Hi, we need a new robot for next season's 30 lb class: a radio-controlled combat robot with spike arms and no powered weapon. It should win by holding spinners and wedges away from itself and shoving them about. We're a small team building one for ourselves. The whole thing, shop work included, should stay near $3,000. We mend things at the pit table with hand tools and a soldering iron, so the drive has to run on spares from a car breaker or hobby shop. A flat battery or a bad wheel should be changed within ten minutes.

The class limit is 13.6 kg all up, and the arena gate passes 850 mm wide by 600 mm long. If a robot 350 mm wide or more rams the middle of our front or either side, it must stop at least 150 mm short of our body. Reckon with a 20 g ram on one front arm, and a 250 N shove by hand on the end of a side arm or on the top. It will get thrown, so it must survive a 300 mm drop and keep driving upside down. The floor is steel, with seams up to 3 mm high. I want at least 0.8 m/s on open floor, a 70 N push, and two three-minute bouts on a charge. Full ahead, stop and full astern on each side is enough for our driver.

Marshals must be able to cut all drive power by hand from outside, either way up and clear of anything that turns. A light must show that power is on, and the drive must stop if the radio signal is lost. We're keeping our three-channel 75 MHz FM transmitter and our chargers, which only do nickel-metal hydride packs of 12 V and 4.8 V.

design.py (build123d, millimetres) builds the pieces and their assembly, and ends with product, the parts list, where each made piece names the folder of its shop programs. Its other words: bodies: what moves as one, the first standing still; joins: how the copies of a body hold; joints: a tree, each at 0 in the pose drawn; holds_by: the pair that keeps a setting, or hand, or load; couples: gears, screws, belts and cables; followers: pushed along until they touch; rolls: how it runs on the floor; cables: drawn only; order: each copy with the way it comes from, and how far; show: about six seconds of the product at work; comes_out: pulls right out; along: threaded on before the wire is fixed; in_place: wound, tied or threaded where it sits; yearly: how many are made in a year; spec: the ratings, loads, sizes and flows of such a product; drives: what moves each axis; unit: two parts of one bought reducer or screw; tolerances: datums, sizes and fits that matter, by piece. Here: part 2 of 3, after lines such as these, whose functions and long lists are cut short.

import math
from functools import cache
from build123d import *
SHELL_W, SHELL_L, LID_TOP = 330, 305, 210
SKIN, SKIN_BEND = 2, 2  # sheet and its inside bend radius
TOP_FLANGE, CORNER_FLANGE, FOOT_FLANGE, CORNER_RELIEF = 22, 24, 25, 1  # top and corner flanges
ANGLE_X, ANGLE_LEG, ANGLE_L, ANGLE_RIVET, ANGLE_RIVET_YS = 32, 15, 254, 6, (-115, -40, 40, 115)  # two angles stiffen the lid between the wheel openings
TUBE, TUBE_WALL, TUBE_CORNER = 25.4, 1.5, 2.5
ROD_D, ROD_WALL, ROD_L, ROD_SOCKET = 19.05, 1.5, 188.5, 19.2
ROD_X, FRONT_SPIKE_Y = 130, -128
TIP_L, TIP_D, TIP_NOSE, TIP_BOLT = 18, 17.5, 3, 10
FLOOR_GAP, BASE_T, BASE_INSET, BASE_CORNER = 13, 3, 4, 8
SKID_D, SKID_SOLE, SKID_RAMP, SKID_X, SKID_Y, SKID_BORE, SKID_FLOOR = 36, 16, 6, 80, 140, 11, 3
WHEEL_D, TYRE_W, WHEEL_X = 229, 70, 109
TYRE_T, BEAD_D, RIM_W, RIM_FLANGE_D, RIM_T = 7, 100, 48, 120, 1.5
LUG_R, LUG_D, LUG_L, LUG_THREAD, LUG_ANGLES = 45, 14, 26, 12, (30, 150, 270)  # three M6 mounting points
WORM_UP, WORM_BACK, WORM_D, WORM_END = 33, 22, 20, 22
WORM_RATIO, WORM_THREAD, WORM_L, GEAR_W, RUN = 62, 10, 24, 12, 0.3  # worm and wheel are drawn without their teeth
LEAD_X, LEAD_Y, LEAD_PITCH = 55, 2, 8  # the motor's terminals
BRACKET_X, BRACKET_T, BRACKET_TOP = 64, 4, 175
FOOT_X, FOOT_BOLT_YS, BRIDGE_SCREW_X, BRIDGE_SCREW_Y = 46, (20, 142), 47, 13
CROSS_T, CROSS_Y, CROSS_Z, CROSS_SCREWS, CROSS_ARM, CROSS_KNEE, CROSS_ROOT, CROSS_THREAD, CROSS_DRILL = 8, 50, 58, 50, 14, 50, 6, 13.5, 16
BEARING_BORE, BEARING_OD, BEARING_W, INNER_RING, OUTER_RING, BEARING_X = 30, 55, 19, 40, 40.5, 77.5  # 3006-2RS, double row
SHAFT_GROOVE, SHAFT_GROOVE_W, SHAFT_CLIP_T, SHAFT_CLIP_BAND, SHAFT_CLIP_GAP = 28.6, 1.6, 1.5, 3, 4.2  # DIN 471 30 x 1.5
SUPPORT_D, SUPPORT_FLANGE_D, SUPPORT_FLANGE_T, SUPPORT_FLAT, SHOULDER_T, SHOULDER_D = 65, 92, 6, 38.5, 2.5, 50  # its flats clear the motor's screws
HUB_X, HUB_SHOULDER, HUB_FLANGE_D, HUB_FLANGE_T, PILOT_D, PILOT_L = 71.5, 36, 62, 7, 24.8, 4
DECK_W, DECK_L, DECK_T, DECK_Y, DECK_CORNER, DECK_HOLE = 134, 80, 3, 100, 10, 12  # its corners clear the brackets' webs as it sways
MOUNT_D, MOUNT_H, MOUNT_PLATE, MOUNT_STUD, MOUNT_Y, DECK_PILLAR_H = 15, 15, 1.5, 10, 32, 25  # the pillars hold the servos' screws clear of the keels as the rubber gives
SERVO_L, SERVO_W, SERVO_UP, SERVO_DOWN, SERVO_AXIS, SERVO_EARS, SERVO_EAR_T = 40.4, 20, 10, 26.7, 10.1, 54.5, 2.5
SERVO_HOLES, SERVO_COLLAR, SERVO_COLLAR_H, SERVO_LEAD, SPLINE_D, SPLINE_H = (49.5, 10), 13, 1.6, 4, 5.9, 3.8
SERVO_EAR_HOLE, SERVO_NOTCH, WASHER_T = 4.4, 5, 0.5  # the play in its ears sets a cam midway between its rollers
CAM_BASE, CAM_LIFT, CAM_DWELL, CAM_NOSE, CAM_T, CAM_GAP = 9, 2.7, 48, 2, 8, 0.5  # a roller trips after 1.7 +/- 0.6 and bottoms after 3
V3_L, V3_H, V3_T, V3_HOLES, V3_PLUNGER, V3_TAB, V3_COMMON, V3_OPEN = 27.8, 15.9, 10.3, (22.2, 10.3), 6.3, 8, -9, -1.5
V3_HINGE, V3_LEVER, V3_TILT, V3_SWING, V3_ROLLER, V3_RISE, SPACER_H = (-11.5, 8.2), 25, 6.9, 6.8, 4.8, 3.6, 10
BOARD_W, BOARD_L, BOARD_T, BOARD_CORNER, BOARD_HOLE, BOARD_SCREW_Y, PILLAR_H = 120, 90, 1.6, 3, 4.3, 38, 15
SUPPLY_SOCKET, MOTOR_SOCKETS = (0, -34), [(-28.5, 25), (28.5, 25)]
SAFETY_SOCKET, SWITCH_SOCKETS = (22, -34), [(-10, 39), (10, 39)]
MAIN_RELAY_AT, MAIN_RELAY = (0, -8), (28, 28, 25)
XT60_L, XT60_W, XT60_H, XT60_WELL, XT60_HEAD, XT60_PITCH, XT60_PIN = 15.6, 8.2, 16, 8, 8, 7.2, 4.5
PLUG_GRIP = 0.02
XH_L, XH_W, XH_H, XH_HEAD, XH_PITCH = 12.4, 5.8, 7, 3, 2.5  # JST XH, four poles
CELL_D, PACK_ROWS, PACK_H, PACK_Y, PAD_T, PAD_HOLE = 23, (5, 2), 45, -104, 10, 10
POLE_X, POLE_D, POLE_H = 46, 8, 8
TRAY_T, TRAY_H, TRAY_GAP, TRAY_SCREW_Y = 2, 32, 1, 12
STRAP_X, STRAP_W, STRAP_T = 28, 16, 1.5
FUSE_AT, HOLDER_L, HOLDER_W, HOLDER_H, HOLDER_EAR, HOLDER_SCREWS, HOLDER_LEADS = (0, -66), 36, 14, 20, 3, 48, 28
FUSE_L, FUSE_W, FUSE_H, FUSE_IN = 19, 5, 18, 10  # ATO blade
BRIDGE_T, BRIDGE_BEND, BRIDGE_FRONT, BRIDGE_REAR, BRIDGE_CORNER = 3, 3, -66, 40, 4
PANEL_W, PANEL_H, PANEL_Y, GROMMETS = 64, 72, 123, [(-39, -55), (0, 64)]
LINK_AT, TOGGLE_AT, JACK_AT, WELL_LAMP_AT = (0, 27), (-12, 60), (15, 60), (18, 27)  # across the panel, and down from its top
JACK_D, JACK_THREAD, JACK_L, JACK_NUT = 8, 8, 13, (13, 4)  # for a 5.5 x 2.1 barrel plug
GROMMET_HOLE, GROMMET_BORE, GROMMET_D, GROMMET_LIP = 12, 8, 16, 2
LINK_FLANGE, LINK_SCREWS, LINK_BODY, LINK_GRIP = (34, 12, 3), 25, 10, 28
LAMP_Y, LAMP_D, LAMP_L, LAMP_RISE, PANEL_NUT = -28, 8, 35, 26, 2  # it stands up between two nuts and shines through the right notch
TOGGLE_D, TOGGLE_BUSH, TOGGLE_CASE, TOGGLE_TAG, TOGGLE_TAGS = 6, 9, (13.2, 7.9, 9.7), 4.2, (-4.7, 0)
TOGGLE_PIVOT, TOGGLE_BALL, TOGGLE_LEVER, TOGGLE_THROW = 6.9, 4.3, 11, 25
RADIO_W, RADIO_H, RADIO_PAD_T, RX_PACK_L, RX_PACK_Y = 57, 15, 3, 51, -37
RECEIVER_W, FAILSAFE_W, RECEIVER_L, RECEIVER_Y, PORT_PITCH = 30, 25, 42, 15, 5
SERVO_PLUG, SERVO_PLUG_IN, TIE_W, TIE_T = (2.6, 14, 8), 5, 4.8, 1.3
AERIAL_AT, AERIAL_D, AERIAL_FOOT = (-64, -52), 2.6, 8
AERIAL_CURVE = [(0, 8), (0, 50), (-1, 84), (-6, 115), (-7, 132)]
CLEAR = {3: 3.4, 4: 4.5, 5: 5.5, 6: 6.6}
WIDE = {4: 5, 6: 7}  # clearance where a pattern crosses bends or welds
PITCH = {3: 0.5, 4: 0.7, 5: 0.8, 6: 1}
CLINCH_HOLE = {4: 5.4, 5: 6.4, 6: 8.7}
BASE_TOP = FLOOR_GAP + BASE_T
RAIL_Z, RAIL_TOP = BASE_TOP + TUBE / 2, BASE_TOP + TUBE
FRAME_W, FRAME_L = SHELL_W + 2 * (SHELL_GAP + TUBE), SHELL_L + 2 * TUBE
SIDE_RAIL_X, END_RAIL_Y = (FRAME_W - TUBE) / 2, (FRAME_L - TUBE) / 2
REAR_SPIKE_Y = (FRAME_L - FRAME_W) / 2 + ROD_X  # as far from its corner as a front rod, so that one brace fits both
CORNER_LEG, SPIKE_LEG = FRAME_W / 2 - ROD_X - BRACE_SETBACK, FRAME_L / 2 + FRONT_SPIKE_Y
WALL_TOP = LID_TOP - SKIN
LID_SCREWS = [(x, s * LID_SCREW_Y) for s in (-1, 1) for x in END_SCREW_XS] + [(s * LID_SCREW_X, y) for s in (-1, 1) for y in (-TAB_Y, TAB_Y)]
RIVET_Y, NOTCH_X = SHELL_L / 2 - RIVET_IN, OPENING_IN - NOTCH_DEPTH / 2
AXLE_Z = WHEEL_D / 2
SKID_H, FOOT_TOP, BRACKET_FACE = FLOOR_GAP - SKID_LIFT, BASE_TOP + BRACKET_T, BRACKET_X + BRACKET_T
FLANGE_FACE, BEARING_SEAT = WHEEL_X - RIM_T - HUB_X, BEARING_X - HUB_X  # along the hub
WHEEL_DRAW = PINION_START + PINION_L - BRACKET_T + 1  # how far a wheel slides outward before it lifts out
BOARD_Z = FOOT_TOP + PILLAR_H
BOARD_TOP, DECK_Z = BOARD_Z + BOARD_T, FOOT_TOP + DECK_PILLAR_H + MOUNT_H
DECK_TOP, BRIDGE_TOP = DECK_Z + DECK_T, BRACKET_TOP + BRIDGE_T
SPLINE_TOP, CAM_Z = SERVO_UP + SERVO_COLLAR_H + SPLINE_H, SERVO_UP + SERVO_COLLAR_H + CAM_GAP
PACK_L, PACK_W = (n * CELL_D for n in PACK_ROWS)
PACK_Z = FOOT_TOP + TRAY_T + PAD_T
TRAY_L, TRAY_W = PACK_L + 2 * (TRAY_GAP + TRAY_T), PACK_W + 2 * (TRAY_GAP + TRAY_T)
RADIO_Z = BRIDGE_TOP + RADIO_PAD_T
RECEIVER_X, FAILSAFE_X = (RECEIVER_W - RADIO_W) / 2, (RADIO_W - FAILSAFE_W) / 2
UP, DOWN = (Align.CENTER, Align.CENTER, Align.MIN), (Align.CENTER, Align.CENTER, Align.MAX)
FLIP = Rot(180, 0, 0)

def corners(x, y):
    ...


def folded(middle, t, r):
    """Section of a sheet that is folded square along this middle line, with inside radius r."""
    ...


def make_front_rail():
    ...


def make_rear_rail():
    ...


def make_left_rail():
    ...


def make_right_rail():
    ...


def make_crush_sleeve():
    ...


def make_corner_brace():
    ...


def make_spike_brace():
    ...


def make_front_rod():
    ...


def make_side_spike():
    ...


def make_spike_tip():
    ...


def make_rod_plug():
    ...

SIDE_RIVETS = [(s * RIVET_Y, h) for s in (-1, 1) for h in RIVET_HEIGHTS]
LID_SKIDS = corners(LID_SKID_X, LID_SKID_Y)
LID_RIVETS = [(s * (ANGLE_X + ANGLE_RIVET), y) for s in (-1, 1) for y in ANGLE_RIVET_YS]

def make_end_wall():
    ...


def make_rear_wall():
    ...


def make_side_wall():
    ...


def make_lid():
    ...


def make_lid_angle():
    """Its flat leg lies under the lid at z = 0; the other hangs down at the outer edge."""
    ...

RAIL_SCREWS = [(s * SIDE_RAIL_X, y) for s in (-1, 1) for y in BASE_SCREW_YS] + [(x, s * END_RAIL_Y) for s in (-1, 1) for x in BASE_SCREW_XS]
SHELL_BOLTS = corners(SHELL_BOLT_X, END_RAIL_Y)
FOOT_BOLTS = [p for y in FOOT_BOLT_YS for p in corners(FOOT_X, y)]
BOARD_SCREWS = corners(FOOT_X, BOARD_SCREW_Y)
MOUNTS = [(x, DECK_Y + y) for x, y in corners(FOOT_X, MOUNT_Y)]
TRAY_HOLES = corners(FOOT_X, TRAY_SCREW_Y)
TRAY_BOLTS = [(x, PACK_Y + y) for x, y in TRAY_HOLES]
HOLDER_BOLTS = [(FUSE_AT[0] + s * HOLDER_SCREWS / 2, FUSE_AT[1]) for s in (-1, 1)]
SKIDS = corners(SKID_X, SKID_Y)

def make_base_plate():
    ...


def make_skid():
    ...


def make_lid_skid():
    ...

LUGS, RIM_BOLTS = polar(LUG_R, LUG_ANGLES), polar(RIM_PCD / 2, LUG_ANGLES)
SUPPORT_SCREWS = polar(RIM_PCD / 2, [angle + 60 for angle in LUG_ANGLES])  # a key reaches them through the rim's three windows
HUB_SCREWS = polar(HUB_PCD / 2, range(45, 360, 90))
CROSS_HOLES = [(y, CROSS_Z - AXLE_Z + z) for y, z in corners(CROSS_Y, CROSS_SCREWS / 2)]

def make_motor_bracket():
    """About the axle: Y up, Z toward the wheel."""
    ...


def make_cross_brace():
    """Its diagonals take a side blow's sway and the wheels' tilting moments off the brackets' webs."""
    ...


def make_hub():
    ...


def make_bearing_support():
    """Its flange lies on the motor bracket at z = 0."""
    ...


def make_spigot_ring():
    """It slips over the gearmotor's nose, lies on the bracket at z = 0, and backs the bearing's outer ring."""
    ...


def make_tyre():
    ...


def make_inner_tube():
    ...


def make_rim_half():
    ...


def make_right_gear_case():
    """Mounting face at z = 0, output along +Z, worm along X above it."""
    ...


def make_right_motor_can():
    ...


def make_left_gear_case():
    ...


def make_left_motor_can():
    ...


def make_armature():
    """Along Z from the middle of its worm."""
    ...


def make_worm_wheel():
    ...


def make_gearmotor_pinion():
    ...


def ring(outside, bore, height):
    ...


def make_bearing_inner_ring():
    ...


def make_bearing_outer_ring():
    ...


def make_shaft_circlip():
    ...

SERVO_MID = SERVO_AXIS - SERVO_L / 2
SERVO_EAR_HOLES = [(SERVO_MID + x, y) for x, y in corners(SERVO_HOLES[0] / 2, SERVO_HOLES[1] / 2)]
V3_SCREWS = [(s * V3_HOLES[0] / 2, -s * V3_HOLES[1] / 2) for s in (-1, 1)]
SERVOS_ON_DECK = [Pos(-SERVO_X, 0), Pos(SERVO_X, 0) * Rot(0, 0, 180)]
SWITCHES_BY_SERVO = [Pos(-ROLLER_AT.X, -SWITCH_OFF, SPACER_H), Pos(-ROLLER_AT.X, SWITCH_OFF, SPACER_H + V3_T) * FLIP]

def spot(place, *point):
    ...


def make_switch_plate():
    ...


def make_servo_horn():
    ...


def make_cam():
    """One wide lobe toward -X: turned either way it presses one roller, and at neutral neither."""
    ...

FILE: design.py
def make_servo_case():
    with BuildPart() as case:
        with BuildSketch(Plane.XY.offset(-SERVO_DOWN)):
            with Locations((SERVO_MID, 0)):
                RectangleRounded(SERVO_L, SERVO_W, 1)
        extrude(amount=SERVO_DOWN + SERVO_UP)
        with BuildSketch():
            with Locations((SERVO_MID, 0)):
                RectangleRounded(SERVO_EARS, SERVO_W, 1.6)
            with Locations(*SERVO_EAR_HOLES):
                Circle(SERVO_EAR_HOLE / 2, mode=Mode.SUBTRACT)
        extrude(amount=SERVO_EAR_T)
        with Locations((0, 0, SERVO_UP)):
            Cylinder(SERVO_COLLAR / 2, SERVO_COLLAR_H, align=UP)
            with Locations((-8, 0)):
                Cylinder(5, SERVO_COLLAR_H, align=UP)
        with Locations((0, 0, SERVO_UP + SERVO_COLLAR_H)):
            Hole(SPLINE_D / 2 + 0.05, 8)
    return case.part


def make_servo_spline():
    with BuildPart() as spline:
        with Locations((0, 0, SPLINE_TOP)):
            Cylinder(SPLINE_D / 2, SPLINE_H + 8, align=DOWN)
            Hole(3 / 2, SPLINE_H + 1)  # M3
            with PolarLocations(SPLINE_D / 2, 25):
                Box(0.6, 0.3, SPLINE_H - CAM_GAP, align=DOWN, mode=Mode.SUBTRACT)
    return spline.part


def make_microswitch_body():
    mid = V3_T / 2
    with BuildPart() as body:
        with BuildSketch():
            RectangleRounded(V3_L, V3_H, 1)
            with Locations(*V3_SCREWS):
                Circle(1.55, mode=Mode.SUBTRACT)
        extrude(amount=V3_T)
        with Locations((*V3_HINGE, 1.2), (*V3_HINGE, V3_T - 1.2)):
            Box(3, 2, 2.4)  # ears for the lever's pin
        with Locations((*V3_HINGE, mid)):
            Cylinder(0.75, V3_T - 2, mode=Mode.SUBTRACT)
        with Locations((V3_PLUNGER, V3_H / 2, mid)):
            Cylinder(2, 12, rotation=(90, 0, 0), mode=Mode.SUBTRACT)
        with Locations((V3_COMMON, -(V3_H + V3_TAB) / 2, mid)):
            Box(0.5, V3_TAB, 4.8)
        with Locations(*[((V3_L + V3_TAB) / 2, y, mid) for y in (V3_OPEN, V3_OPEN + 6)]):
            Box(V3_TAB, 0.5, 4.8)
    return body.part


def make_microswitch_lever():
    mid = V3_T / 2
    with BuildPart() as lever:
        with Locations(Pos(*V3_HINGE, mid) * Rot(0, 0, V3_TILT)):
            Cylinder(0.7, V3_T - 2.2)
            with Locations((V3_LEVER / 2, 0.65)):
                Box(V3_LEVER, 0.5, 4.4)
            with Locations((V3_LEVER, 2.1, -1.95), (V3_LEVER, 2.1, 1.95)):
                Box(3, 3.4, 0.5)
            with Locations((V3_LEVER, V3_RISE)):
                Cylinder(V3_ROLLER / 2, 3.2)
                Cylinder(0.8, 5)
        with Locations((V3_PLUNGER, V3_H / 2 + 2.9, mid)):
            Cylinder(1.5, 4, rotation=(90, 0, 0), align=UP)  # plunger
    return lever.part


def make_mount_plate():
    with BuildPart() as plate:
        Cylinder(MOUNT_D / 2, MOUNT_PLATE, align=UP)
        Cylinder(4 / 2, MOUNT_STUD, align=DOWN)  # M4
    return plate.part


def make_mount_rubber():
    with BuildPart() as rubber:
        with Locations((0, 0, MOUNT_PLATE)):
            Cylinder(MOUNT_D / 2, MOUNT_H - 2 * MOUNT_PLATE, align=UP)
    return rubber.part


def make_plate_pillar():
    return hexagon(7, 4, DECK_PILLAR_H)


def make_servo_washer():
    """ISO 7089 M3"""
    return ring(7, 3.2, WASHER_T)


def make_switch_spacer():
    return ring(6, 3.2, SPACER_H)


# ---------------------------------------------------------------- power
def make_relay_board():
    with BuildPart() as board:
        with BuildSketch():
            RectangleRounded(BOARD_W, BOARD_L, BOARD_CORNER)
            with Locations(*BOARD_SCREWS):
                Circle(BOARD_HOLE / 2, mode=Mode.SUBTRACT)
            with Locations(SUPPLY_SOCKET, *MOTOR_SOCKETS), GridLocations(XT60_PITCH, 0, 2, 1):
                Circle(XT60_PIN / 2, mode=Mode.SUBTRACT)
        extrude(amount=BOARD_T)
    return board.part


def hexagon(flats, thread, height):
    with BuildPart() as part:
        with BuildSketch():
            RegularPolygon(flats / 2, 6, major_radius=False)
            Circle(thread / 2, mode=Mode.SUBTRACT)
        extrude(amount=height)
    return part.part


def make_board_pillar():
    return hexagon(7, 4, PILLAR_H)


def xt60(inset=0):
    """The keyed outline of an XT60 connector: its minus end is chamfered."""
    with BuildSketch() as outline:
        Rectangle(XT60_L - 2 * inset, XT60_W - 2 * inset)
        chamfer(outline.vertices().group_by(Axis.X)[0], 2)
    return outline.sketch


def make_power_socket():
    with BuildPart() as socket:
        extrude(xt60(), amount=XT60_H)
        extrude(Pos(0, 0, XT60_H) * xt60(1), amount=-XT60_WELL, mode=Mode.SUBTRACT)
    return socket.part


def make_power_plug():
    with BuildPart() as plug:
        extrude(xt60(), amount=XT60_HEAD)
        extrude(xt60(1 - PLUG_GRIP), amount=0.5 - XT60_WELL)
    return plug.part


def xh(inset=0):
    """The keyed outline of a JST XH connector."""
    with BuildSketch() as outline:
        Rectangle(XH_L - 2 * inset, XH_W - 2 * inset)
        chamfer(outline.vertices().group_by(Axis.Y)[0], 0.8)
    return outline.sketch


def make_signal_socket():
    with BuildPart() as socket:
        extrude(xh(), amount=XH_H)
        extrude(Pos(0, 0, XH_H) * xh(0.8), amount=2 - XH_H, mode=Mode.SUBTRACT)
    return socket.part


def make_signal_plug():
    with BuildPart() as plug:
        extrude(xh(0.4), amount=XH_HEAD)
        extrude(xh(0.8 - PLUG_GRIP), amount=2.5 - XH_H)
    return plug.part


def make_main_relay():
    with BuildPart() as relay:
        Box(*MAIN_RELAY, align=UP)
        fillet(relay.edges().filter_by(Axis.Z), 1)
    return relay.part


def make_drive_battery():
    with BuildPart() as pack:
        with BuildSketch():
            RectangleRounded(PACK_L, PACK_W, CELL_D / 2)
        extrude(amount=PACK_H)
        fillet(pack.edges().filter_by(Plane.XY), 1.5)
        with Locations((-POLE_X, 0, PACK_H), (POLE_X, 0, PACK_H)):
            Cylinder(POLE_D / 2, POLE_H, align=UP)  # sleeved tags
    return pack.part


STRAP_SLOT = (STRAP_W + 2, STRAP_T + 1)
STRAP_SLOT_Z = TRAY_T + PAD_T - STRAP_SLOT[1] / 2


def make_battery_tray():
    mid, inset = TRAY_T / 2, 2 * TRAY_T + CORNER_RELIEF
    with BuildPart() as tray:
        for plane, across, along in ((Plane.XZ, TRAY_L, TRAY_W), (Plane.YZ, TRAY_W, TRAY_L)):
            with BuildSketch(plane):
                u = across / 2 - mid
                add(folded([(-u, TRAY_H), (-u, mid), (u, mid), (u, TRAY_H)], TRAY_T, TRAY_T))
            extrude(amount=along / 2 - inset, both=True)
        with Locations(*TRAY_HOLES):
            Hole(CLEAR[4] / 2)
        with BuildSketch(Plane.XZ):
            with Locations((-STRAP_X, STRAP_SLOT_Z), (STRAP_X, STRAP_SLOT_Z)):
                RectangleRounded(*STRAP_SLOT, 0.5)
        extrude(amount=TRAY_W, both=True, mode=Mode.SUBTRACT)
    return tray.part


def make_battery_pad():
    with BuildPart() as pad:
        with BuildSketch():
            RectangleRounded(PACK_L - 2, PACK_W - 2, 3)
            with Locations(*TRAY_HOLES):
                Circle(PAD_HOLE / 2, mode=Mode.SUBTRACT)
        extrude(amount=PAD_T)
    return pad.part


def loop(width, height, band, t):
    """A closed strap round width (X) by height (Z), which stands on z = 0."""
    with BuildPart() as strap:
        with BuildSketch(Plane.XZ):
            with Locations((0, height / 2)):
                RectangleRounded(width + 2 * t, height + 2 * t, t)
                Rectangle(width, height, mode=Mode.SUBTRACT)
        extrude(amount=band / 2, both=True)
    return strap.part


def make_battery_strap():
    with BuildPart() as strap:
        add(loop(TRAY_W, PACK_H, STRAP_W, STRAP_T))
        with Locations((0, 0, PACK_H + STRAP_T)):
            Box(PACK_W - 10, STRAP_W, STRAP_T, align=UP)  # the hook-and-loop overlap
    return strap.part


def make_fuse_holder():
    with BuildPart() as holder:
        with BuildSketch():
            SlotCenterToCenter(HOLDER_SCREWS, HOLDER_W)
            with GridLocations(HOLDER_SCREWS, 0, 2, 1):
                Circle(CLEAR[4] / 2, mode=Mode.SUBTRACT)
        extrude(amount=HOLDER_EAR)
        Box(HOLDER_L, HOLDER_W - 2, HOLDER_H, align=UP)
        with Locations((0, 0, HOLDER_H)):
            Box(FUSE_L, FUSE_W - 2 * PLUG_GRIP, FUSE_IN, align=DOWN, mode=Mode.SUBTRACT)
    return holder.part


def make_fuse():
    with BuildPart() as fuse:
        Box(FUSE_L, FUSE_W, FUSE_H, align=UP)
        with Locations((0, 0, FUSE_H)):
            Box(FUSE_L, FUSE_W + 1.4, 2, align=DOWN)
    return fuse.part


# ---------------------------------------------------------------- bridge
BRIDGE_SCREWS = corners(BRIDGE_SCREW_X, BRIDGE_SCREW_Y)
LINK_BOLTS = [(LINK_AT[0], LINK_AT[1] + s * LINK_SCREWS / 2) for s in (-1, 1)]
LAMP_AT = (NOTCH_X, LAMP_Y)
TIE_YS = (RX_PACK_Y, RECEIVER_Y)
PORT_XS = [(k - 1.5) * PORT_PITCH for k in range(4)]


def bridge_outline(end):
    """The bridge's deck with its holes, and its tail as far as end."""
    holes = [(WIDE[4], BRIDGE_SCREWS), (CLEAR[4], [AERIAL_AT]), (GROMMET_HOLE, GROMMETS), (LAMP_D + 0.2, [LAMP_AT])]
    with BuildSketch() as deck:
        with Locations((0, (BRIDGE_FRONT + BRIDGE_REAR) / 2)):
            RectangleRounded(2 * BRACKET_FACE + 2, BRIDGE_REAR - BRIDGE_FRONT, BRIDGE_CORNER)
        Rectangle(PANEL_W, end, align=(Align.CENTER, Align.MIN))
        fillet(deck.vertices().filter_by(lambda v: math.dist((abs(v.X), v.Y), (PANEL_W / 2, BRIDGE_REAR)) < 1), BRIDGE_CORNER)
        for d, places in holes:
            with Locations(*places):
                Circle(d / 2, mode=Mode.SUBTRACT)
        with Locations(*[(s * (RADIO_W + BRIDGE_T) / 2, y) for s in (-1, 1) for y in TIE_YS]):
            RectangleRounded(BRIDGE_T, TIE_W + 2, 0.5, mode=Mode.SUBTRACT)
    return deck.sketch


def panel_holes():
    """X across the panel, Y down from its top."""
    with BuildSketch() as holes:
        with Locations(LINK_AT):
            RectangleRounded(XT60_W + 0.8, XT60_L + 0.8, 0.5)
        for d, places in ((CLEAR[3], LINK_BOLTS), (TOGGLE_D + 0.2, [TOGGLE_AT]), (JACK_D + 0.2, [JACK_AT]), (LAMP_D + 0.2, [WELL_LAMP_AT])):
            with Locations(*places):
                Circle(d / 2)
    return holes.sketch


def make_bridge():
    mid = BRIDGE_T / 2
    with BuildPart() as bridge:
        extrude(bridge_outline(PANEL_Y - BRIDGE_T - BRIDGE_BEND), amount=BRIDGE_T)
        with BuildSketch(Plane.YZ):
            add(folded([(PANEL_Y - 3 * BRIDGE_T, mid), (PANEL_Y - mid, mid), (PANEL_Y - mid, BRIDGE_T - PANEL_H)], BRIDGE_T, BRIDGE_BEND))
        extrude(amount=PANEL_W / 2, both=True)
        with BuildSketch(Plane((0, PANEL_Y, BRIDGE_T), x_dir=(1, 0, 0), z_dir=(0, 1, 0))):
            add(panel_holes())
        extrude(amount=-BRIDGE_T, mode=Mode.SUBTRACT)
    return bridge.part


def make_radio_pad():
    front, rear = RX_PACK_Y - RX_PACK_L / 2, RECEIVER_Y + RECEIVER_L / 2
    with BuildPart() as pad:
        with BuildSketch():
            with Locations((0, (front + rear) / 2)):
                RectangleRounded(RADIO_W, rear - front, 3)
        extrude(amount=RADIO_PAD_T)
    return pad.part


def make_link_socket():
    length, width, t = LINK_FLANGE
    with BuildPart() as socket:
        with BuildSketch():
            RectangleRounded(length, width, 4)
            with GridLocations(LINK_SCREWS, 0, 2, 1):
                Circle(1.6, mode=Mode.SUBTRACT)
        extrude(amount=t)
        extrude(xt60(), amount=-LINK_BODY)
        with Locations((0, 0, -LINK_BODY)):
            with GridLocations(XT60_PITCH, 0, 2, 1):
                Cylinder(2.1, 3, align=DOWN)  # solder cups
        extrude(Pos(0, 0, t) * xt60(1), amount=-XT60_WELL, mode=Mode.SUBTRACT)
    return socket.part


def make_power_link():
    with BuildPart() as link:
        add(make_power_plug())
        with BuildSketch(Plane.XZ):  # the shorting loop, moulded over as a grip
            with Locations((0, (LINK_GRIP + XT60_HEAD - 2) / 2)):
                RectangleRounded(XT60_L + 3, LINK_GRIP - XT60_HEAD + 2, 5)
                Circle(4.5, mode=Mode.SUBTRACT)
        extrude(amount=XT60_W / 2 - 0.6, both=True)
    return link.part


def make_power_lamp():
    with BuildPart() as lamp:
        Cylinder(LAMP_D / 2 + 1, 1.5, align=UP)
        Cylinder(LAMP_D / 2, LAMP_L, align=DOWN)
        Cylinder(2.5, 3, align=UP)
        fillet(lamp.edges().group_by(Axis.Z)[-1], 1.2)
    return lamp.part


def make_lamp_nut():
    return hexagon(LAMP_D + 2, LAMP_D, PANEL_NUT)


def make_toggle_nut():
    return hexagon(TOGGLE_D + 2, TOGGLE_D, PANEL_NUT)


def make_charging_socket():
    with BuildPart() as socket:
        Cylinder(JACK_D / 2 + 1, 2, align=UP)
        Cylinder(JACK_D / 2, JACK_THREAD, align=DOWN)  # M8 x 1
        Cylinder(3.25, JACK_L, align=DOWN)
        with Locations((0, 0, 2)):
            Hole(2.85, 10)
        Cylinder(1, JACK_L, align=DOWN)
    return socket.part


def make_charging_socket_nut():
    """ISO 4035 M8 x 1"""
    return hexagon(JACK_NUT[0], JACK_D, JACK_NUT[1])


def make_radio_switch():
    """From the panel's back."""
    with BuildPart() as switch:
        Box(*TOGGLE_CASE, align=DOWN)
        with Locations(*[(x, 0, -TOGGLE_CASE[2]) for x in TOGGLE_TAGS]):
            Box(0.8, 2, TOGGLE_TAG, align=DOWN)
        Cylinder(TOGGLE_D / 2, TOGGLE_BUSH, align=UP)
        with Locations((0, 0, TOGGLE_BUSH)):
            Hole(TOGGLE_BALL / 2 + 0.05, TOGGLE_BUSH - TOGGLE_PIVOT + TOGGLE_BALL / 2 + 0.05)
    return switch.part


def make_radio_switch_lever():
    with BuildPart() as lever:
        Sphere(TOGGLE_BALL / 2)
        Cone(1, 1.5, TOGGLE_LEVER + 1.5, align=UP)
        fillet(lever.edges().group_by(Axis.Z)[-1], 1.2)
    return lever.part


def make_grommet():
    with BuildPart() as grommet:
        with Locations((0, 0, -GROMMET_LIP), (0, 0, BRIDGE_T)):
            Cylinder(GROMMET_D / 2, GROMMET_LIP, align=UP)
        fillet(grommet.edges().filter_by(GeomType.CIRCLE), 0.4 * GROMMET_LIP)
        Cylinder(GROMMET_HOLE / 2, BRIDGE_T, align=UP)
        Hole(GROMMET_BORE / 2)
    return grommet.part


def radio_case(width, length):
    with BuildPart() as case:
        Box(width, length, RADIO_H, align=UP)
        fillet(case.edges().filter_by(Axis.Z), 3)
    return case.part


def make_receiver():
    with BuildPart() as receiver:
        add(radio_case(RECEIVER_W, RECEIVER_L))
        with Locations(*[(x, RECEIVER_L / 2, RADIO_H / 2) for x in PORT_XS]):
            Box(SERVO_PLUG[0] - 2 * PLUG_GRIP, 2 * SERVO_PLUG_IN, SERVO_PLUG[2], mode=Mode.SUBTRACT)
    return receiver.part


def make_failsafe_switch():
    return radio_case(FAILSAFE_W, RECEIVER_L)


def make_receiver_battery():
    with BuildPart() as pack:
        with BuildSketch(Plane.XZ):
            with Locations((0, RADIO_H / 2)):
                SlotOverall(RADIO_W, RADIO_H)
        extrude(amount=RX_PACK_L / 2, both=True)
    return pack.part


def make_servo_plug():
    with BuildPart() as plug:
        Box(*SERVO_PLUG, align=(Align.CENTER, Align.MIN, Align.CENTER))
    return plug.part


def make_cable_tie():
    height = BRIDGE_T + RADIO_PAD_T + RADIO_H
    with BuildPart() as tie:
        add(loop(RADIO_W, height, TIE_W, TIE_T))
        with Locations((RADIO_W / 2 + 3, 0, height)):
            Box(6, 8, 6, align=DOWN)
    return tie.part


def make_aerial():
    with BuildPart() as aerial:
        with BuildLine(Plane.XZ) as path:
            Spline(*AERIAL_CURVE, tangents=((0, 1), (0, 1)))
        with BuildSketch(Plane.XY.offset(AERIAL_FOOT)):
            Circle(AERIAL_D / 2)
        sweep(path=path.line)
        Cylinder(AERIAL_FOOT / 2, AERIAL_FOOT, align=UP)  # insulating foot
        Cylinder(4 / 2, 10, align=DOWN)  # M4 stud
    return aerial.part


# ---------------------------------------------------------------- fasteners
def socket_screw(d, length, head, height, key, domed):
    with BuildPart() as screw:
        with BuildSketch(Plane.XZ):
            with BuildLine():
                rim, crown = (0.15 * height, 0.65 * key) if domed else (0.9 * height, 0.45 * head)
                Polyline((crown, height), (0, height), (0, -length), (0.4 * d, -length), (d / 2, 0.1 * d - length), (d / 2, 0), (head / 2, 0), (head / 2, rim))
                RadiusArc((head / 2, rim), (crown, height), -head / 2)
            make_face()
        revolve(axis=Axis.Z)
        with BuildSketch(Plane.XY.offset(height)):
            RegularPolygon(key / 2, 6, major_radius=False)
        extrude(amount=-0.55 * height, mode=Mode.SUBTRACT)
    return screw.part


@cache
def make_cap_screw(d, length):
    """ISO 4762"""
    return socket_screw(d, length, *{3: (5.5, 3, 2.5), 4: (7, 4, 3), 5: (8.5, 5, 4), 6: (10, 6, 5)}[d], domed=False)


@cache
def make_button_screw(d, length):
    """ISO 7380"""
    return socket_screw(d, length, *{4: (7.6, 2.2, 2.5), 5: (9.5, 2.75, 3), 6: (10.5, 3.3, 4)}[d], domed=True)


@cache
def make_lock_nut(d):
    """ISO 10511"""
    flats, hexagon, height = {3: (5.5, 2.4, 4), 4: (7, 3.2, 5), 5: (8, 4.7, 6.2), 6: (10, 5.2, 7)}[d]
    with BuildPart() as nut:
        with BuildSketch():
            RegularPolygon(flats / 2, 6, major_radius=False)
        extrude(amount=hexagon)
        with Locations((0, 0, hexagon)):
            Cone(0.47 * flats, 0.4 * flats, height - hexagon, align=UP)
        Hole(d / 2)
    return nut.part


@cache
def make_clinch_nut(d):
    body, height = {4: (7.9, 2), 5: (8.7, 2), 6: (11, 4)}[d]
    with BuildPart() as nut:
        Cylinder(body / 2, height, align=UP)
        Cylinder(CLINCH_HOLE[d] / 2, 0.9, align=DOWN)
        Hole(d / 2)
    return nut.part


def make_blind_rivet():
    """4.8 mm, dome head, set through two skins."""
    grip = 2 * SKIN
    with BuildPart() as rivet:
        with BuildSketch(Plane.XZ):
            with BuildLine():
                Polyline((1.5, 2), (1.5, 0.6), (0, 0.6), (0, -grip - 6), (2.4, -grip - 6), (3.5, -grip - 2), (3.5, -grip), (2.4, -grip), (2.4, 0), (5, 0), (5, 0.7))
                RadiusArc((5, 0.7), (1.5, 2), -8)
            make_face()
        revolve(axis=Axis.Z)
    return rivet.part


# ---------------------------------------------------------------- places: left before right, front before rear
SIDES = (-1, 1)
TURN = Rot(0, 0, 180)
RIGHT_AXLE = Plane((0, 0, AXLE_Z), x_dir=(0, 1, 0), z_dir=(1, 0, 0)).location
AXLES = [TURN * RIGHT_AXLE, RIGHT_AXLE]
MOTORS = [axle * Pos(0, 0, BRACKET_X) for axle in AXLES]
ARMATURES = [Pos(s * (BRACKET_X - WORM_BACK), 0, AXLE_Z + WORM_UP) * Rot(-90, 0, 0) for s in SIDES]
WHEELS = [axle * Pos(0, 0, WHEEL_X) for axle in AXLES]
BEARINGS = [axle * Pos(0, 0, BEARING_X) for axle in AXLES]
SPIKES = [Plane((s * (FRAME_W / 2 - TUBE), y, RAIL_Z), x_dir=(0, s, 0), z_dir=(s, 0, 0)).location for s in SIDES for y in (FRONT_SPIKE_Y, REAR_SPIKE_Y)]
TIP_BOLTS = [spot(spike, 0, 0, ROD_L - TIP_BOLT) for spike in SPIKES]
RODS = [Pos(s * ROD_X, -SHELL_L / 2, RAIL_Z) * Rot(90, 0, 0) for s in SIDES]
FRONT_WALL = Pos(0, SKIN - SHELL_L / 2, RAIL_TOP) * Rot(90, 0, 0)
SIDE_WALLS = [Plane((s * (SHELL_W / 2 - SKIN), 0, RAIL_TOP), x_dir=(0, s, 0), z_dir=(s, 0, 0)).location for s in SIDES]
SERVOS = [Pos(0, DECK_Y, DECK_TOP) * servo for servo in SERVOS_ON_DECK]
SWITCHES = [servo * switch for servo in SERVOS for switch in SWITCHES_BY_SERVO]
EAR_SCREWS = [spot(servo, *p) for servo in SERVOS for p in SERVO_EAR_HOLES]
SWITCH_SCREWS = [spot(switch, *p) for switch in SWITCHES for p in V3_SCREWS]
POWER_SOCKETS, SIGNAL_SOCKETS = [SUPPLY_SOCKET, *MOTOR_SOCKETS], [SAFETY_SOCKET, *SWITCH_SOCKETS]
PANEL = Pos(0, PANEL_Y, BRIDGE_TOP) * Rot(-90, 0, 0)
LINK, RADIO_SWITCH, JACK = PANEL * Pos(LINK_AT) * Rot(0, 0, 90), PANEL * Pos(*TOGGLE_AT, -BRIDGE_T), PANEL * Pos(JACK_AT)
WELL_LAMP = PANEL * Pos(WELL_LAMP_AT)
PORTS = [Vector(RECEIVER_X + x, RECEIVER_Y + RECEIVER_L / 2 - SERVO_PLUG_IN, RADIO_Z + RADIO_H / 2) for x in PORT_XS]


def brace_place(side, end, leg, toward):
    """A brace whose long face runs at 45 degrees from a corner of the frame: toward 1 to the spike, -1 to the rod."""
    way, out = Vector(side, -end).normalized() * toward, Vector(side, end).normalized()
    corner = Vector(side * FRAME_W / 2, end * FRAME_L / 2, RAIL_Z)
    return Plane(corner + way * leg / math.sqrt(2) - out * TUBE / 2, x_dir=way, z_dir=way.cross(out)).location


def at(places, z, piece, flip=False):
    return [Pos(x, y, z) * Rot(180 * flip, 0, 0) * piece for x, y, *_ in map(tuple, places)]


def each(places, piece, z=0, flip=False):
    return [place * Pos(0, 0, z) * Rot(180 * flip, 0, 0) * piece for place in places]


def on(places, points):
    return [place * Pos(point) for place in places for point in points]


if __name__ == "__main__":
    assembly = Compound(children=[
        Pos(0, 0, FLOOR_GAP) * make_base_plate(),  # Base plate-1
        Pos(0, -END_RAIL_Y, RAIL_Z) * TURN * make_front_rail(),  # Front rail-1
        Pos(0, END_RAIL_Y, RAIL_Z) * make_rear_rail(),  # Rear rail-1
        Pos(-SIDE_RAIL_X, 0, RAIL_Z) * Rot(0, 0, 90) * make_left_rail(),  # Left rail-1
        Pos(SIDE_RAIL_X, 0, RAIL_Z) * Rot(0, 0, -90) * make_right_rail(),  # Right rail-1
        *each(SPIKES, make_side_spike()),  # Side spike
        *each(RODS, make_front_rod()),  # Front rod
        *each(RODS, make_rod_plug(), ROD_L),  # Rod plug
        *each([brace_place(s, end, CORNER_LEG, end) for s in SIDES for end in SIDES], make_corner_brace()),  # Corner brace
        *each([brace_place(s, -1, SPIKE_LEG, 1) for s in SIDES], make_spike_brace()),  # Spike brace
        *each(SPIKES, make_spike_tip(), ROD_L),  # Spike tip
        *at(TIP_BOLTS, RAIL_Z + ROD_D / 2, make_cap_screw(4, 25)),  # Tip bolt
        *at(TIP_BOLTS, RAIL_Z - ROD_D / 2, make_lock_nut(4), True),  # Tip nut
        *at(RAIL_SCREWS, FLOOR_GAP, make_clinch_nut(5), True),  # Frame clinch nut
        *at(RAIL_SCREWS, BASE_TOP + TUBE_WALL, make_cap_screw(5, 8)),  # Thread-locked frame screw
        *at(SHELL_BOLTS, BASE_TOP + TUBE_WALL, make_crush_sleeve()),  # Crush sleeve
        FRONT_WALL * make_end_wall(),  # End wall-1
        TURN * FRONT_WALL * make_rear_wall(),  # Rear wall-1
        *each(SIDE_WALLS, make_side_wall()),  # Side wall
        *each(on(SIDE_WALLS, SIDE_RIVETS), make_blind_rivet(), SKIN),  # Blind rivet
        *at(SHELL_BOLTS, FLOOR_GAP, make_button_screw(6, 40), True),  # Shell bolt
        *at(SHELL_BOLTS, RAIL_TOP + SKIN, make_lock_nut(6)),  # Shell nut
        *at(LID_SCREWS, WALL_TOP - SKIN, make_clinch_nut(4), True),  # Lid clinch nut
        Pos(0, 0, WALL_TOP) * make_lid(),  # Lid-1
        *each([Pos(s * ANGLE_X, 0, WALL_TOP) * Rot(0, 0, 90 - 90 * s) for s in SIDES], make_lid_angle()),  # Lid angle
        *at(LID_RIVETS, LID_TOP, make_blind_rivet()),  # Blind rivet
        *at(LID_SCREWS, LID_TOP, make_cap_screw(4, 8)),  # Thread-locked lid screw
        *at(SKIDS, FLOOR_GAP, make_skid(), True),  # Skid
        *at(SKIDS, FLOOR_GAP - SKID_FLOOR, make_button_screw(5, 14), True),  # Skid screw
        *at(SKIDS, BASE_TOP, make_lock_nut(5)),  # Skid nut
        *at(LID_SKIDS, LID_TOP, make_lid_skid()),  # Lid skid
        *at(LID_SKIDS, LID_TOP + SKID_FLOOR, make_button_screw(5, 14)),  # Skid screw
        *at(LID_SKIDS, WALL_TOP, make_lock_nut(5), True),  # Skid nut
        *each(MOTORS, make_motor_bracket()),  # Motor bracket
        *at(FOOT_BOLTS, FLOOR_GAP, make_button_screw(6, 16), True),  # Bracket bolt
        *at(FOOT_BOLTS, FOOT_TOP, make_lock_nut(6)),  # Bracket nut
        *each([Pos(0, s * CROSS_Y, CROSS_Z) * Rot(90, 0, 0) for s in SIDES], make_cross_brace(), -CROSS_T / 2),  # Cross brace
        *each(on(MOTORS, CROSS_HOLES), make_button_screw(4, 16), BRACKET_T),  # Thread-locked cross screw
        MOTORS[0] * make_left_gear_case(),  # Left gear case-1
        MOTORS[0] * make_left_motor_can(),  # Left motor can-1
        MOTORS[1] * make_right_gear_case(),  # Right gear case-1
        MOTORS[1] * make_right_motor_can(),  # Right motor can-1
        *each(MOTORS, make_gearmotor_pinion()),  # Gearmotor pinion
        *each(MOTORS, make_worm_wheel(), -WORM_BACK - GEAR_W / 2),  # Worm wheel
        *each(ARMATURES, make_armature()),  # Armature
        *each(on(MOTORS, LUGS), make_button_screw(6, 12), BRACKET_T),  # Thread-locked motor screw
        *each(AXLES, make_hub(), HUB_X),  # Hub
        *each(WHEELS, make_tyre()),  # Tyre
        *each(WHEELS, make_inner_tube()),  # Inner tube
        *each([wheel * Rot(0, turn, 0) for wheel in WHEELS for turn in (0, 180)], make_rim_half()),  # Rim half
        *each(on(WHEELS, RIM_BOLTS), make_button_screw(6, 12), -RIM_T, True),  # Rim bolt
        *each(on(WHEELS, RIM_BOLTS), make_lock_nut(6), RIM_T),  # Rim nut
        *each(on(WHEELS, HUB_SCREWS), make_cap_screw(6, 10), RIM_T),  # Thread-locked rim screw
        *each(MOTORS, make_spigot_ring(), BRACKET_T),  # Spigot ring
        *each(MOTORS, make_bearing_support(), BRACKET_T),  # Bearing support
        *each(BEARINGS, make_bearing_inner_ring()),  # Bearing inner ring
        *each(BEARINGS, make_bearing_outer_ring()),  # Bearing outer ring
        *each(BEARINGS, make_shaft_circlip(), -SHAFT_CLIP_T),  # Shaft circlip
        *each(on(MOTORS, SUPPORT_SCREWS), make_clinch_nut(6), 0, True),  # Support clinch nut
        *each(on(MOTORS, SUPPORT_SCREWS), make_cap_screw(6, 16), BRACKET_T + SUPPORT_FLANGE_T),  # Thread-locked support screw
        *at(BOARD_SCREWS, FOOT_TOP, make_board_pillar()),  # Board pillar
        *at(BOARD_SCREWS, FLOOR_GAP, make_button_screw(4, 12), True),  # Thread-locked pillar screw
        Pos(0, 0, BOARD_Z) * make_relay_board(),  # Relay board-1
        *at(BOARD_SCREWS, BOARD_TOP, make_button_screw(4, 8)),  # Thread-locked board screw
        *at(POWER_SOCKETS, BOARD_TOP, make_power_socket()),  # Power socket
        *at(POWER_SOCKETS, BOARD_TOP + XT60_H, make_power_plug()),  # Power plug
        *at(SIGNAL_SOCKETS, BOARD_TOP, make_signal_socket()),  # Signal socket
        *at(SIGNAL_SOCKETS, BOARD_TOP + XH_H, make_signal_plug()),  # Signal plug
        Pos(*MAIN_RELAY_AT, BOARD_TOP) * make_main_relay(),  # Main relay-1
        *at(MOUNTS, FOOT_TOP, make_plate_pillar()),  # Plate pillar

        *at(MOUNTS, DECK_Z - MOUNT_H, make_mount_rubber()),  # Mount rubber
        *at(MOUNTS, DECK_Z - MOUNT_H, make_mount_plate()),  # Mount plate
        *at(MOUNTS, DECK_Z, make_mount_plate(), True),  # Mount plate
        *at(MOUNTS, FLOOR_GAP, make_button_screw(4, 16), True),  # Thread-locked mount screw
        *at(MOUNTS, DECK_TOP, make_lock_nut(4)),  # Mount nut
        Pos(0, DECK_Y, DECK_Z) * make_switch_plate(),  # Switch plate-1
        *each(SERVOS, make_servo_case()),  # Servo case
        *each(SERVOS, make_servo_spline()),  # Servo spline
        *at(EAR_SCREWS, DECK_TOP + SERVO_EAR_T, make_servo_washer()),  # Servo washer
        *at(EAR_SCREWS, DECK_TOP + SERVO_EAR_T + WASHER_T, make_cap_screw(3, 12)),  # Servo screw
        *at(EAR_SCREWS, DECK_Z, make_lock_nut(3), True),  # Servo nut
        *each(SERVOS, make_servo_horn(), CAM_Z),  # Servo horn
        *each(SERVOS, make_cam(), CAM_Z),  # Cam
        *each(SERVOS, make_cap_screw(3, 8), CAM_Z + CAM_T),  # Thread-locked cam screw
        *at(SWITCH_SCREWS, DECK_TOP, make_switch_spacer()),  # Switch spacer
        *each(SWITCHES, make_microswitch_body()),  # Microswitch body
        *each(SWITCHES, make_microswitch_lever()),  # Microswitch lever
        *at(SWITCH_SCREWS, DECK_TOP + SPACER_H + V3_T, make_cap_screw(3, 30)),  # Switch screw
        *at(SWITCH_SCREWS, DECK_Z, make_lock_nut(3), True),  # Switch nut
        *at(TRAY_BOLTS + HOLDER_BOLTS, FLOOR_GAP, make_clinch_nut(4), True),  # Base clinch nut
        Pos(0, PACK_Y, FOOT_TOP) * make_battery_tray(),  # Battery tray-1
        *at(TRAY_BOLTS, FOOT_TOP + TRAY_T, make_button_screw(4, 12)),  # Thread-locked tray screw
        Pos(0, PACK_Y, FOOT_TOP + TRAY_T) * make_battery_pad(),  # Battery pad-1
        Pos(0, PACK_Y, PACK_Z) * make_drive_battery(),  # Drive battery-1
        *each([Pos(s * STRAP_X, PACK_Y, PACK_Z) * Rot(0, 0, 90) for s in SIDES], make_battery_strap()),  # Battery strap
        Pos(0, PACK_Y, PACK_Z + PACK_H) * make_power_socket(),  # Battery socket-1
        Pos(0, PACK_Y, PACK_Z + PACK_H + XT60_H) * make_power_plug(),  # Power plug-4
        Pos(*FUSE_AT, BASE_TOP) * make_fuse_holder(),  # Fuse holder-1
        *at(HOLDER_BOLTS, BASE_TOP + HOLDER_EAR, make_button_screw(4, 10)),  # Thread-locked holder screw
        Pos(*FUSE_AT, BASE_TOP + HOLDER_H - FUSE_IN) * make_fuse(),  # Fuse-1
        *at(BRIDGE_SCREWS, BRACKET_TOP - BRACKET_T, make_clinch_nut(4), True),  # Bridge clinch nut
        Pos(0, 0, BRACKET_TOP) * make_bridge(),  # Bridge-1
        *at(BRIDGE_SCREWS, BRIDGE_TOP, make_button_screw(4, 10)),  # Thread-locked bridge screw
        LINK * make_link_socket(),  # Link socket-1
        *each(on([PANEL], LINK_BOLTS), make_cap_screw(3, 12), LINK_FLANGE[2]),  # Link screw
        *each(on([PANEL], LINK_BOLTS), make_lock_nut(3), -BRIDGE_T, True),  # Link nut
        LINK * Pos(0, 0, LINK_FLANGE[2]) * make_power_link(),  # Power link-1
        Pos(*LAMP_AT, BRIDGE_TOP + LAMP_RISE) * make_power_lamp(),  # Power lamp-1
        Pos(*LAMP_AT, BRIDGE_TOP) * make_lamp_nut(),  # Lamp nut-1
        Pos(*LAMP_AT, BRACKET_TOP) * FLIP * make_lamp_nut(),  # Lamp nut-2
        WELL_LAMP * make_power_lamp(),  # Power lamp-2
        WELL_LAMP * Pos(0, 0, -BRIDGE_T - PANEL_NUT) * make_lamp_nut(),  # Lamp nut-3
        RADIO_SWITCH * make_radio_switch(),  # Radio switch-1
        RADIO_SWITCH * Pos(0, 0, TOGGLE_PIVOT) * Rot(0, -TOGGLE_THROW / 2, 0) * make_radio_switch_lever(),  # Radio switch lever-1
        RADIO_SWITCH * Pos(0, 0, BRIDGE_T) * make_toggle_nut(),  # Toggle nut-1
        JACK * make_charging_socket(),  # Charging socket-1
        JACK * Pos(0, 0, -BRIDGE_T - JACK_NUT[1]) * make_charging_socket_nut(),  # Charging socket nut-1
        *at(GROMMETS, BRACKET_TOP, make_grommet()),  # Grommet
        Pos(*AERIAL_AT, BRIDGE_TOP) * make_aerial(),  # Aerial-1
        Pos(*AERIAL_AT, BRACKET_TOP) * FLIP * make_lock_nut(4),  # Aerial nut-1
        Pos(0, 0, BRIDGE_TOP) * make_radio_pad(),  # Radio pad-1
        Pos(0, RX_PACK_Y, RADIO_Z) * make_receiver_battery(),  # Receiver battery-1
        Pos(RECEIVER_X, RECEIVER_Y, RADIO_Z) * make_receiver(),  # Receiver-1
        Pos(FAILSAFE_X, RECEIVER_Y, RADIO_Z) * make_failsafe_switch(),  # Failsafe switch-1
        *each([Pos(port) for port in PORTS], make_servo_plug()),  # Servo plug
        *at([(0, y) for y in TIE_YS], BRACKET_TOP, make_cable_tie()),  # Cable tie
    ])


# ---------------------------------------------------------------- product
def copies(name, count, first=1):
    return [f"{name}-{k}" for k in range(first, first + count)]


def made(folder, material, finish):
    return {"folder": folder, "material": material, "finish": finish}


def unit(name, material, finish, grams, **more):
    return {"bought": name, "material": material, "finish": finish, "grams": grams, **more}


def thread(d, start, end, male=False, pitch=None):
    return {"male": male, "d": d, "pitch": pitch or PITCH[d], "from": list(start), "to": list(end)}


def pillar(height, grams):
    return unit(f"brass pillar M4 x {height}, tapped through, 7 across flats", "brass", "brass", grams, threads=[thread(4, (0, 0, z), (0, 0, height / 2)) for z in (0, height)])


def put(names, way, travel=30, **more):
    return {"put": [names] if isinstance(names, str) else names, "from": way, "travel": travel, **more}


def wire(d, colour, *corners):
    """A lead along these corners, each rounded to 3.3 diameters."""
    points = [Vector(p) for p in corners]
    ways = [(b - a).normalized() for a, b in zip(points, points[1:])]
    through = [(points[0], ways[0])]
    for p, a, b in zip(points[1:], ways, ways[1:]):
        cut = 3.3 * d * math.tan(math.radians(a.get_angle(b)) / 2)
        through += [(p - a * cut, a), (p + b * cut, b)]
    return {"d": d, "finish": f"{colour} plastic", "through": [["chassis", list(p), list(way)] for p, way in [*through, (points[-1], ways[-1])]]}


def loom():
    power, motor, coil, radio = 3.5, 3, 1.4, 1.1  # 12, 14, 22 and 26 AWG
    pole, plug_top, pin_top = XT60_PITCH / 2, BOARD_TOP + XT60_H + XT60_HEAD, BOARD_TOP + XH_H + XH_HEAD
    pack_top, fuse_top = PACK_Z + PACK_H + XT60_H + XT60_HEAD, BASE_TOP + HOLDER_H
    low, high, port_z = 114, 160, PORTS[0].Z  # the loom's levels: over the battery, under the bridge, at the receiver
    (fuse_out, fuse_in), fuse_y, supply_y = (FUSE_AT[0] + s * HOLDER_LEADS / 2 for s in SIDES), FUSE_AT[1], SUPPLY_SOCKET[1]
    link_in, link_out = (spot(LINK, s * pole, 0, -LINK_BODY - 3) for s in SIDES)
    leads = [
        wire(power, "red", (pole, PACK_Y, pack_top), (pole, PACK_Y, low), (fuse_in, fuse_y, low), (fuse_in, fuse_y, fuse_top)),
        wire(power, "red", (fuse_out, fuse_y, fuse_top), (fuse_out, fuse_y, link_in.Z), (fuse_out, 76, link_in.Z), link_in - (0, 12), link_in),
        wire(power, "red", link_out, link_out - (0, 12), (fuse_out, 76, link_out.Z), (fuse_out, 10, link_out.Z), (pole, supply_y, link_out.Z - 8), (pole, supply_y, plug_top)),
        wire(power, "black", (-pole, PACK_Y, pack_top), (-pole, PACK_Y, low), (-pole, supply_y, low), (-pole, supply_y, plug_top)),
    ]
    for s, colour in zip(SIDES, ("black", "red")):
        leads.append(wire(power, colour, *[(s * x, PACK_Y, PACK_Z + PACK_H + POLE_H - 2) for x in (POLE_X - POLE_D / 2, XT60_L / 2)]))
    # The motors are a mirrored pair and must turn opposite ways. Blue is plus in forward drive and goes to the inner terminal of each, so the left pair of leads crosses.
    for s, (x, y) in zip(SIDES, MOTOR_SOCKETS):
        for k, colour, sag in zip(SIDES, ("blue", "green"), (0, 4)):
            start, end = x + k * pole, s * (BRACKET_X - WORM_BACK + k * LEAD_PITCH / 2)
            leads.append(wire(motor, colour, (start, y, plug_top), (start, y, 74 - 2 * sag), (start, 34 + sag, 86 - 2 * sag), (end, 40 + sag, 101 - sag), (end, LEAD_X, 109 - sag), (end, LEAD_X, AXLE_Z + LEAD_Y)))
    for k, switch in enumerate(SWITCHES):
        s, (x, y) = SIDES[k // 2], SWITCH_SOCKETS[k // 2]
        working, common = spot(switch, V3_L / 2 + V3_TAB, V3_OPEN, V3_T / 2), spot(switch, V3_COMMON, 2 - V3_H / 2 - V3_TAB, V3_T / 2) + Vector(0, 0, 2.4)
        outward = s if common.Y < DECK_Y else -s
        near, far, level = x + outward * XH_PITCH / 2, x + outward * XH_PITCH * 1.5, DECK_TOP + (24 if common.Y < DECK_Y else 27)
        leads.append(wire(coil, "yellow", working, (near, working.Y, working.Z), (near, y, working.Z), (near, y, pin_top)))
        leads.append(wire(coil, "orange", common, (common.X, common.Y, level), (far, common.Y, level), (far, y, level), (far, y, pin_top)))
    pins, safety_y, rear = [SAFETY_SOCKET[0] + (k - 1.5) * XH_PITCH for k in range(4)], SAFETY_SOCKET[1], RECEIVER_Y + RECEIVER_L / 2
    (front_x, front_y), (_, eye) = GROMMETS  # all that leaves the bridge's top goes down through these
    for x, k in zip(pins[:2], SIDES):
        y = eye + 0.8 * k
        leads.append(wire(coil, "orange", (x, rear, port_z), (x, y, port_z), (2.2, y, port_z), (2.2, y, high - 2 * k), (x, 10, low), (x, safety_y, low), (x, safety_y, pin_top)))
    for x, k, colour in zip(pins[2:], SIDES, ("red", "black")):
        lamp = Vector(LAMP_AT[0] + k * 1.6, LAMP_AT[1], BRIDGE_TOP + LAMP_RISE - LAMP_L)
        leads.append(wire(coil, colour, lamp, (lamp.X, lamp.Y, high - k), (x, safety_y, high - 8 - k), (x, safety_y, pin_top)))
        tail, beside = spot(WELL_LAMP, 1.8, 1.6 * k, -LAMP_L), lamp + Vector(0, 1.8)  # the second lamp is fed from the first one's tags
        leads.append(wire(coil, colour, tail, (tail.X, beside.Y, tail.Z), (beside.X, beside.Y, tail.Z), beside))
    supply, *servo_ports, failsafe = [port + Vector(0, SERVO_PLUG[1]) for port in PORTS]
    for k, colour in zip((-1, 0, 1), ("brown", "red", "orange")):
        z, y, bend = port_z + k * XH_PITCH, DECK_Y + k * 1.5, failsafe.Y + 4
        leads.append(wire(radio, colour, (failsafe.X, failsafe.Y, z), (failsafe.X, bend, z), (10, bend, z), (10, rear, z)))
        for s, port, servo in zip(SIDES, servo_ports, SERVOS):
            end, down = spot(servo, SERVO_AXIS, 0, SERVO_LEAD - SERVO_DOWN), (0.65 * s, eye + 1.2 * k)
            leads.append(wire(radio, colour, (port.X, port.Y, z), (port.X, bend, z), (*down, z), (*down, high - 20 + k), (2.5 * s, y, 120 + k), (2.5 * s, y, end.Z), (end.X, y, end.Z)))
    side, (tag_in, tag_out) = -RADIO_W / 2, (spot(RADIO_SWITCH, x, 0, -TOGGLE_CASE[2] - TOGGLE_TAG) for x in TOGGLE_TAGS)

    def to_receiver(k, level):
        y, z = eye + 0.8 * k, port_z + 1.5 * k
        return (-2.2, y + 12 * k, level), (-2.2, y, level), (-2.2, y, z), (supply.X, y, z), (supply.X, supply.Y, z)

    def from_pack(k, level):
        return (side, front_y + k, port_z), (front_x, front_y + k, port_z), (front_x, front_y + k, level)

    def to_panel(lane, level, tag):
        return (lane, front_y + 12, level), (lane, 86, level), (lane, 86, tag.Z), (tag.X, tag.Y - 9, tag.Z), tag

    def to_jack(k):
        tag, level = spot(JACK, 2 * k, 0, -JACK_L), high + 6 + k
        return *from_pack(1.5 - 0.8 * k, level), (tag.X, front_y + 1.5 - 0.8 * k, level), (tag.X, 84, level), (tag.X, 84, tag.Z), tag

    return leads + [
        wire(coil, "red", *from_pack(-0.8, high), *to_panel(-20, high, tag_in)),
        wire(coil, "red", tag_out, (tag_out.X, tag_out.Y - 6, tag_out.Z), (tag_out.X, tag_out.Y - 6, high + 2), *to_receiver(1, high + 2)),
        wire(coil, "black", *from_pack(-2.3, high + 2.5), (-12, front_y - 2.3, high + 2.5), *to_receiver(-1, high + 2.5)),
        wire(coil, "red", *to_jack(-1)), wire(coil, "black", *to_jack(1)),
        wire(coil, "black", (side, 0, port_z), (-40, 0, port_z), (-40, -40, BRIDGE_TOP + 5), (-50, AERIAL_AT[1], BRIDGE_TOP + 5), (AERIAL_AT[0] + AERIAL_FOOT / 2, AERIAL_AT[1], BRIDGE_TOP + 5)),
    ]


STEEL, CARBON_STEEL, SHEET, PLATE = "mild steel S235", "steel C45", "aluminium 5052-H32", "aluminium 6061-T6"
GEARMOTOR = f"car window-lift motor 12 V with worm gearbox {WORM_RATIO}:1, 85 rpm, 3 N m, stall 10 N m at 20 A, with thermal cut-out, left or right hand"
WHEEL = "pneumatic wheel 2.80/2.50-4, 229 x 70, knobby tyre on a split steel rim"
SERVO = "hobby servo standard 40 g, plastic gears, 0.32 N m at 4.8 V, with potentiometer"
MICROSWITCH = "lever microswitch V3, roller lever 25 mm, 5 A 250 V"
MOUNT = "rubber bobbin mount 15 x 15, with two M4 x 10 studs"
PACK = "NiMH battery pack 12 V 3 Ah, ten high-drain sub-C cells, 45 A, with XT60 socket"
LAMP = "red LED pilot light 12 V 15 mA, M8 x 0.75 barrel, with two nuts"
BEARING = "double-row angular contact ball bearing 3006-2RS, 30 x 55 x 19, static rating 15 kN"
TOGGLE = "miniature on-off toggle 3 A, M6 x 0.75 bush, with nut"
LUG_THREADS = [thread(6, (x, y, 0), (x, y, -LUG_THREAD)) for x, y in LUGS]
STANDARD = {
    "ISO4762 M3x8": ["Thread-locked cam screw"], "ISO4762 M3x12": ["Servo screw", "Link screw"], "ISO4762 M3x30": ["Switch screw"], "ISO4762 M4x8": ["Thread-locked lid screw"], "ISO4762 M4x25": ["Tip bolt"],
    "ISO4762 M5x8": ["Thread-locked frame screw"], "ISO4762 M6x10": ["Thread-locked rim screw"], "ISO4762 M6x16": ["Thread-locked support screw"],
    "ISO7380 M4x8": ["Thread-locked board screw"], "ISO7380 M4x10": ["Thread-locked holder screw", "Thread-locked bridge screw"], "ISO7380 M4x12": ["Thread-locked pillar screw", "Thread-locked tray screw"],
    "ISO7380 M4x16": ["Thread-locked mount screw", "Thread-locked cross screw"],
    "ISO7380 M5x14": ["Skid screw"], "ISO7380 M6x12": ["Thread-locked motor screw", "Rim bolt"], "ISO7380 M6x16": ["Bracket bolt"], "ISO7380 M6x40": ["Shell bolt"],
    "ISO10511 M3": ["Servo nut", "Switch nut", "Link nut"], "ISO10511 M4": ["Tip nut", "Mount nut", "Aerial nut"], "ISO10511 M5": ["Skid nut"], "ISO10511 M6": ["Shell nut", "Bracket nut", "Rim nut"],
    "CLINCH M4": ["Lid clinch nut", "Base clinch nut", "Bridge clinch nut"], "CLINCH M5": ["Frame clinch nut"], "CLINCH M6": ["Support clinch nut"],
    "ISO7089 M3": ["Servo washer"], "JACK 5.5x2.1": ["Charging socket"], "ISO4035 M8x1": ["Charging socket nut"],
}
BRIGHT = ("Thread-locked lid screw", "Tip bolt", "Shell bolt")
ABOVE, BELOW, FRONT, REAR = [0, 0, 1], [0, 0, -1], [0, -1, 0], [0, 1, 0]
HANDS = [(1, "left", -1), (2, "right", 1)]
LEVERS = ["left forward switch", "left reverse switch", "right forward switch", "right reverse switch"]


def wheel_parts(n):
    """Tyre, tube, outer half of the rim, and the half that lies on the hub."""
    return [f"Tyre-{n}", f"Inner tube-{n}", *copies("Rim half", 2, 2 * n - 1)]


def clinched(sheet, nuts, inward, *more):
    return {"group": sheet, "steps": [{"put": [sheet]}, {"put": nuts, "path": [[0, 0, -6], [40 * k for k in inward]]}, *more]}


def motor_steps(n, hand, s):
    return [
        {"put": [f"{hand.title()} gear case-1", f"{hand.title()} motor can-1", f"Armature-{n}", f"Worm wheel-{n}", f"Gearmotor pinion-{n}"], "path": [[-18 * s, 0, 0], [0, 160, 0]]},
        put(f"Spigot ring-{n}", [s, 0, 0]), put(copies("Thread-locked motor screw", 3, 3 * n - 2), [s, 0, 0]),
    ]


def wheel_steps(n, hand, s):
    """The bearing is pressed at the bench and stays on its hub; four screws part the wheel from it for a new tube."""
    out, inward = [s, 0, 0], [-s, 0, 0]
    return [
        {"group": f"{hand} tyre", "steps": [{"put": wheel_parts(n)[:-1]}, put(wheel_parts(n)[-1], inward, 70), put(copies("Rim bolt", 3, 3 * n - 2), inward), put(copies("Rim nut", 3, 3 * n - 2), out)]},
        {"group": f"{hand} wheel", "steps": [
            {"put": [f"Bearing support-{n}"]}, put([f"Bearing outer ring-{n}", f"Bearing inner ring-{n}"], inward, 40), put(f"Hub-{n}", out, 40), put(f"Shaft circlip-{n}", inward),
            put(f"@{hand} tyre", out, 90), put(copies("Thread-locked rim screw", 4, 4 * n - 3), out),
        ]},
        {"put": [f"@{hand} wheel"], "path": [[WHEEL_DRAW * s, 0, 0], [0, 0, 320]]},
        put(copies("Thread-locked support screw", 3, 3 * n - 2), out, 90),
    ]


product = {
    "name": "Two-wheeled spiked combat robot",
    "yearly": 1,  # a one-off, built for its own team
    "pieces": {
        "Front rail": made("front_rail", STEEL, "black paint"),
        "Rear rail": made("rear_rail", STEEL, "black paint"),
        "Left rail": made("left_rail", STEEL, "black paint"),
        "Right rail": made("right_rail", STEEL, "black paint"),
        "Corner brace": made("corner_brace", STEEL, "black paint"),
        "Spike brace": made("spike_brace", STEEL, "black paint"),
        "Crush sleeve": made("crush_sleeve", STEEL, "blackened steel"),
        "Side spike": made("side_spike", STEEL, "blackened steel"),
        "Front rod": made("front_rod", STEEL, "steel"),
        "Rod plug": made("rod_plug", STEEL, "steel"),
        "Spike tip": made("spike_tip", CARBON_STEEL, "steel"),
        "End wall": made("end_wall", SHEET, "aluminium"),
        "Rear wall": made("rear_wall", SHEET, "aluminium"),
        "Side wall": made("side_wall", SHEET, "aluminium"),
        "Lid": made("lid", SHEET, "aluminium"),
        "Lid angle": made("lid_angle", SHEET, "aluminium"),
        "Base plate": made("base_plate", PLATE, "aluminium"),
        "Skid": made("skid", "HDPE", "white plastic"),
        "Lid skid": made("lid_skid", "HDPE", "white plastic"),
        "Motor bracket": made("motor_bracket", SHEET, "aluminium"),
        "Hub": {**made("hub", CARBON_STEEL, "blackened steel"), "threads": [thread(6, (x, y, FLANGE_FACE), (x, y, FLANGE_FACE - HUB_FLANGE_T)) for x, y in HUB_SCREWS]},
        "Bearing support": made("bearing_support", PLATE, "aluminium"),
        "Spigot ring": made("spigot_ring", PLATE, "aluminium"),
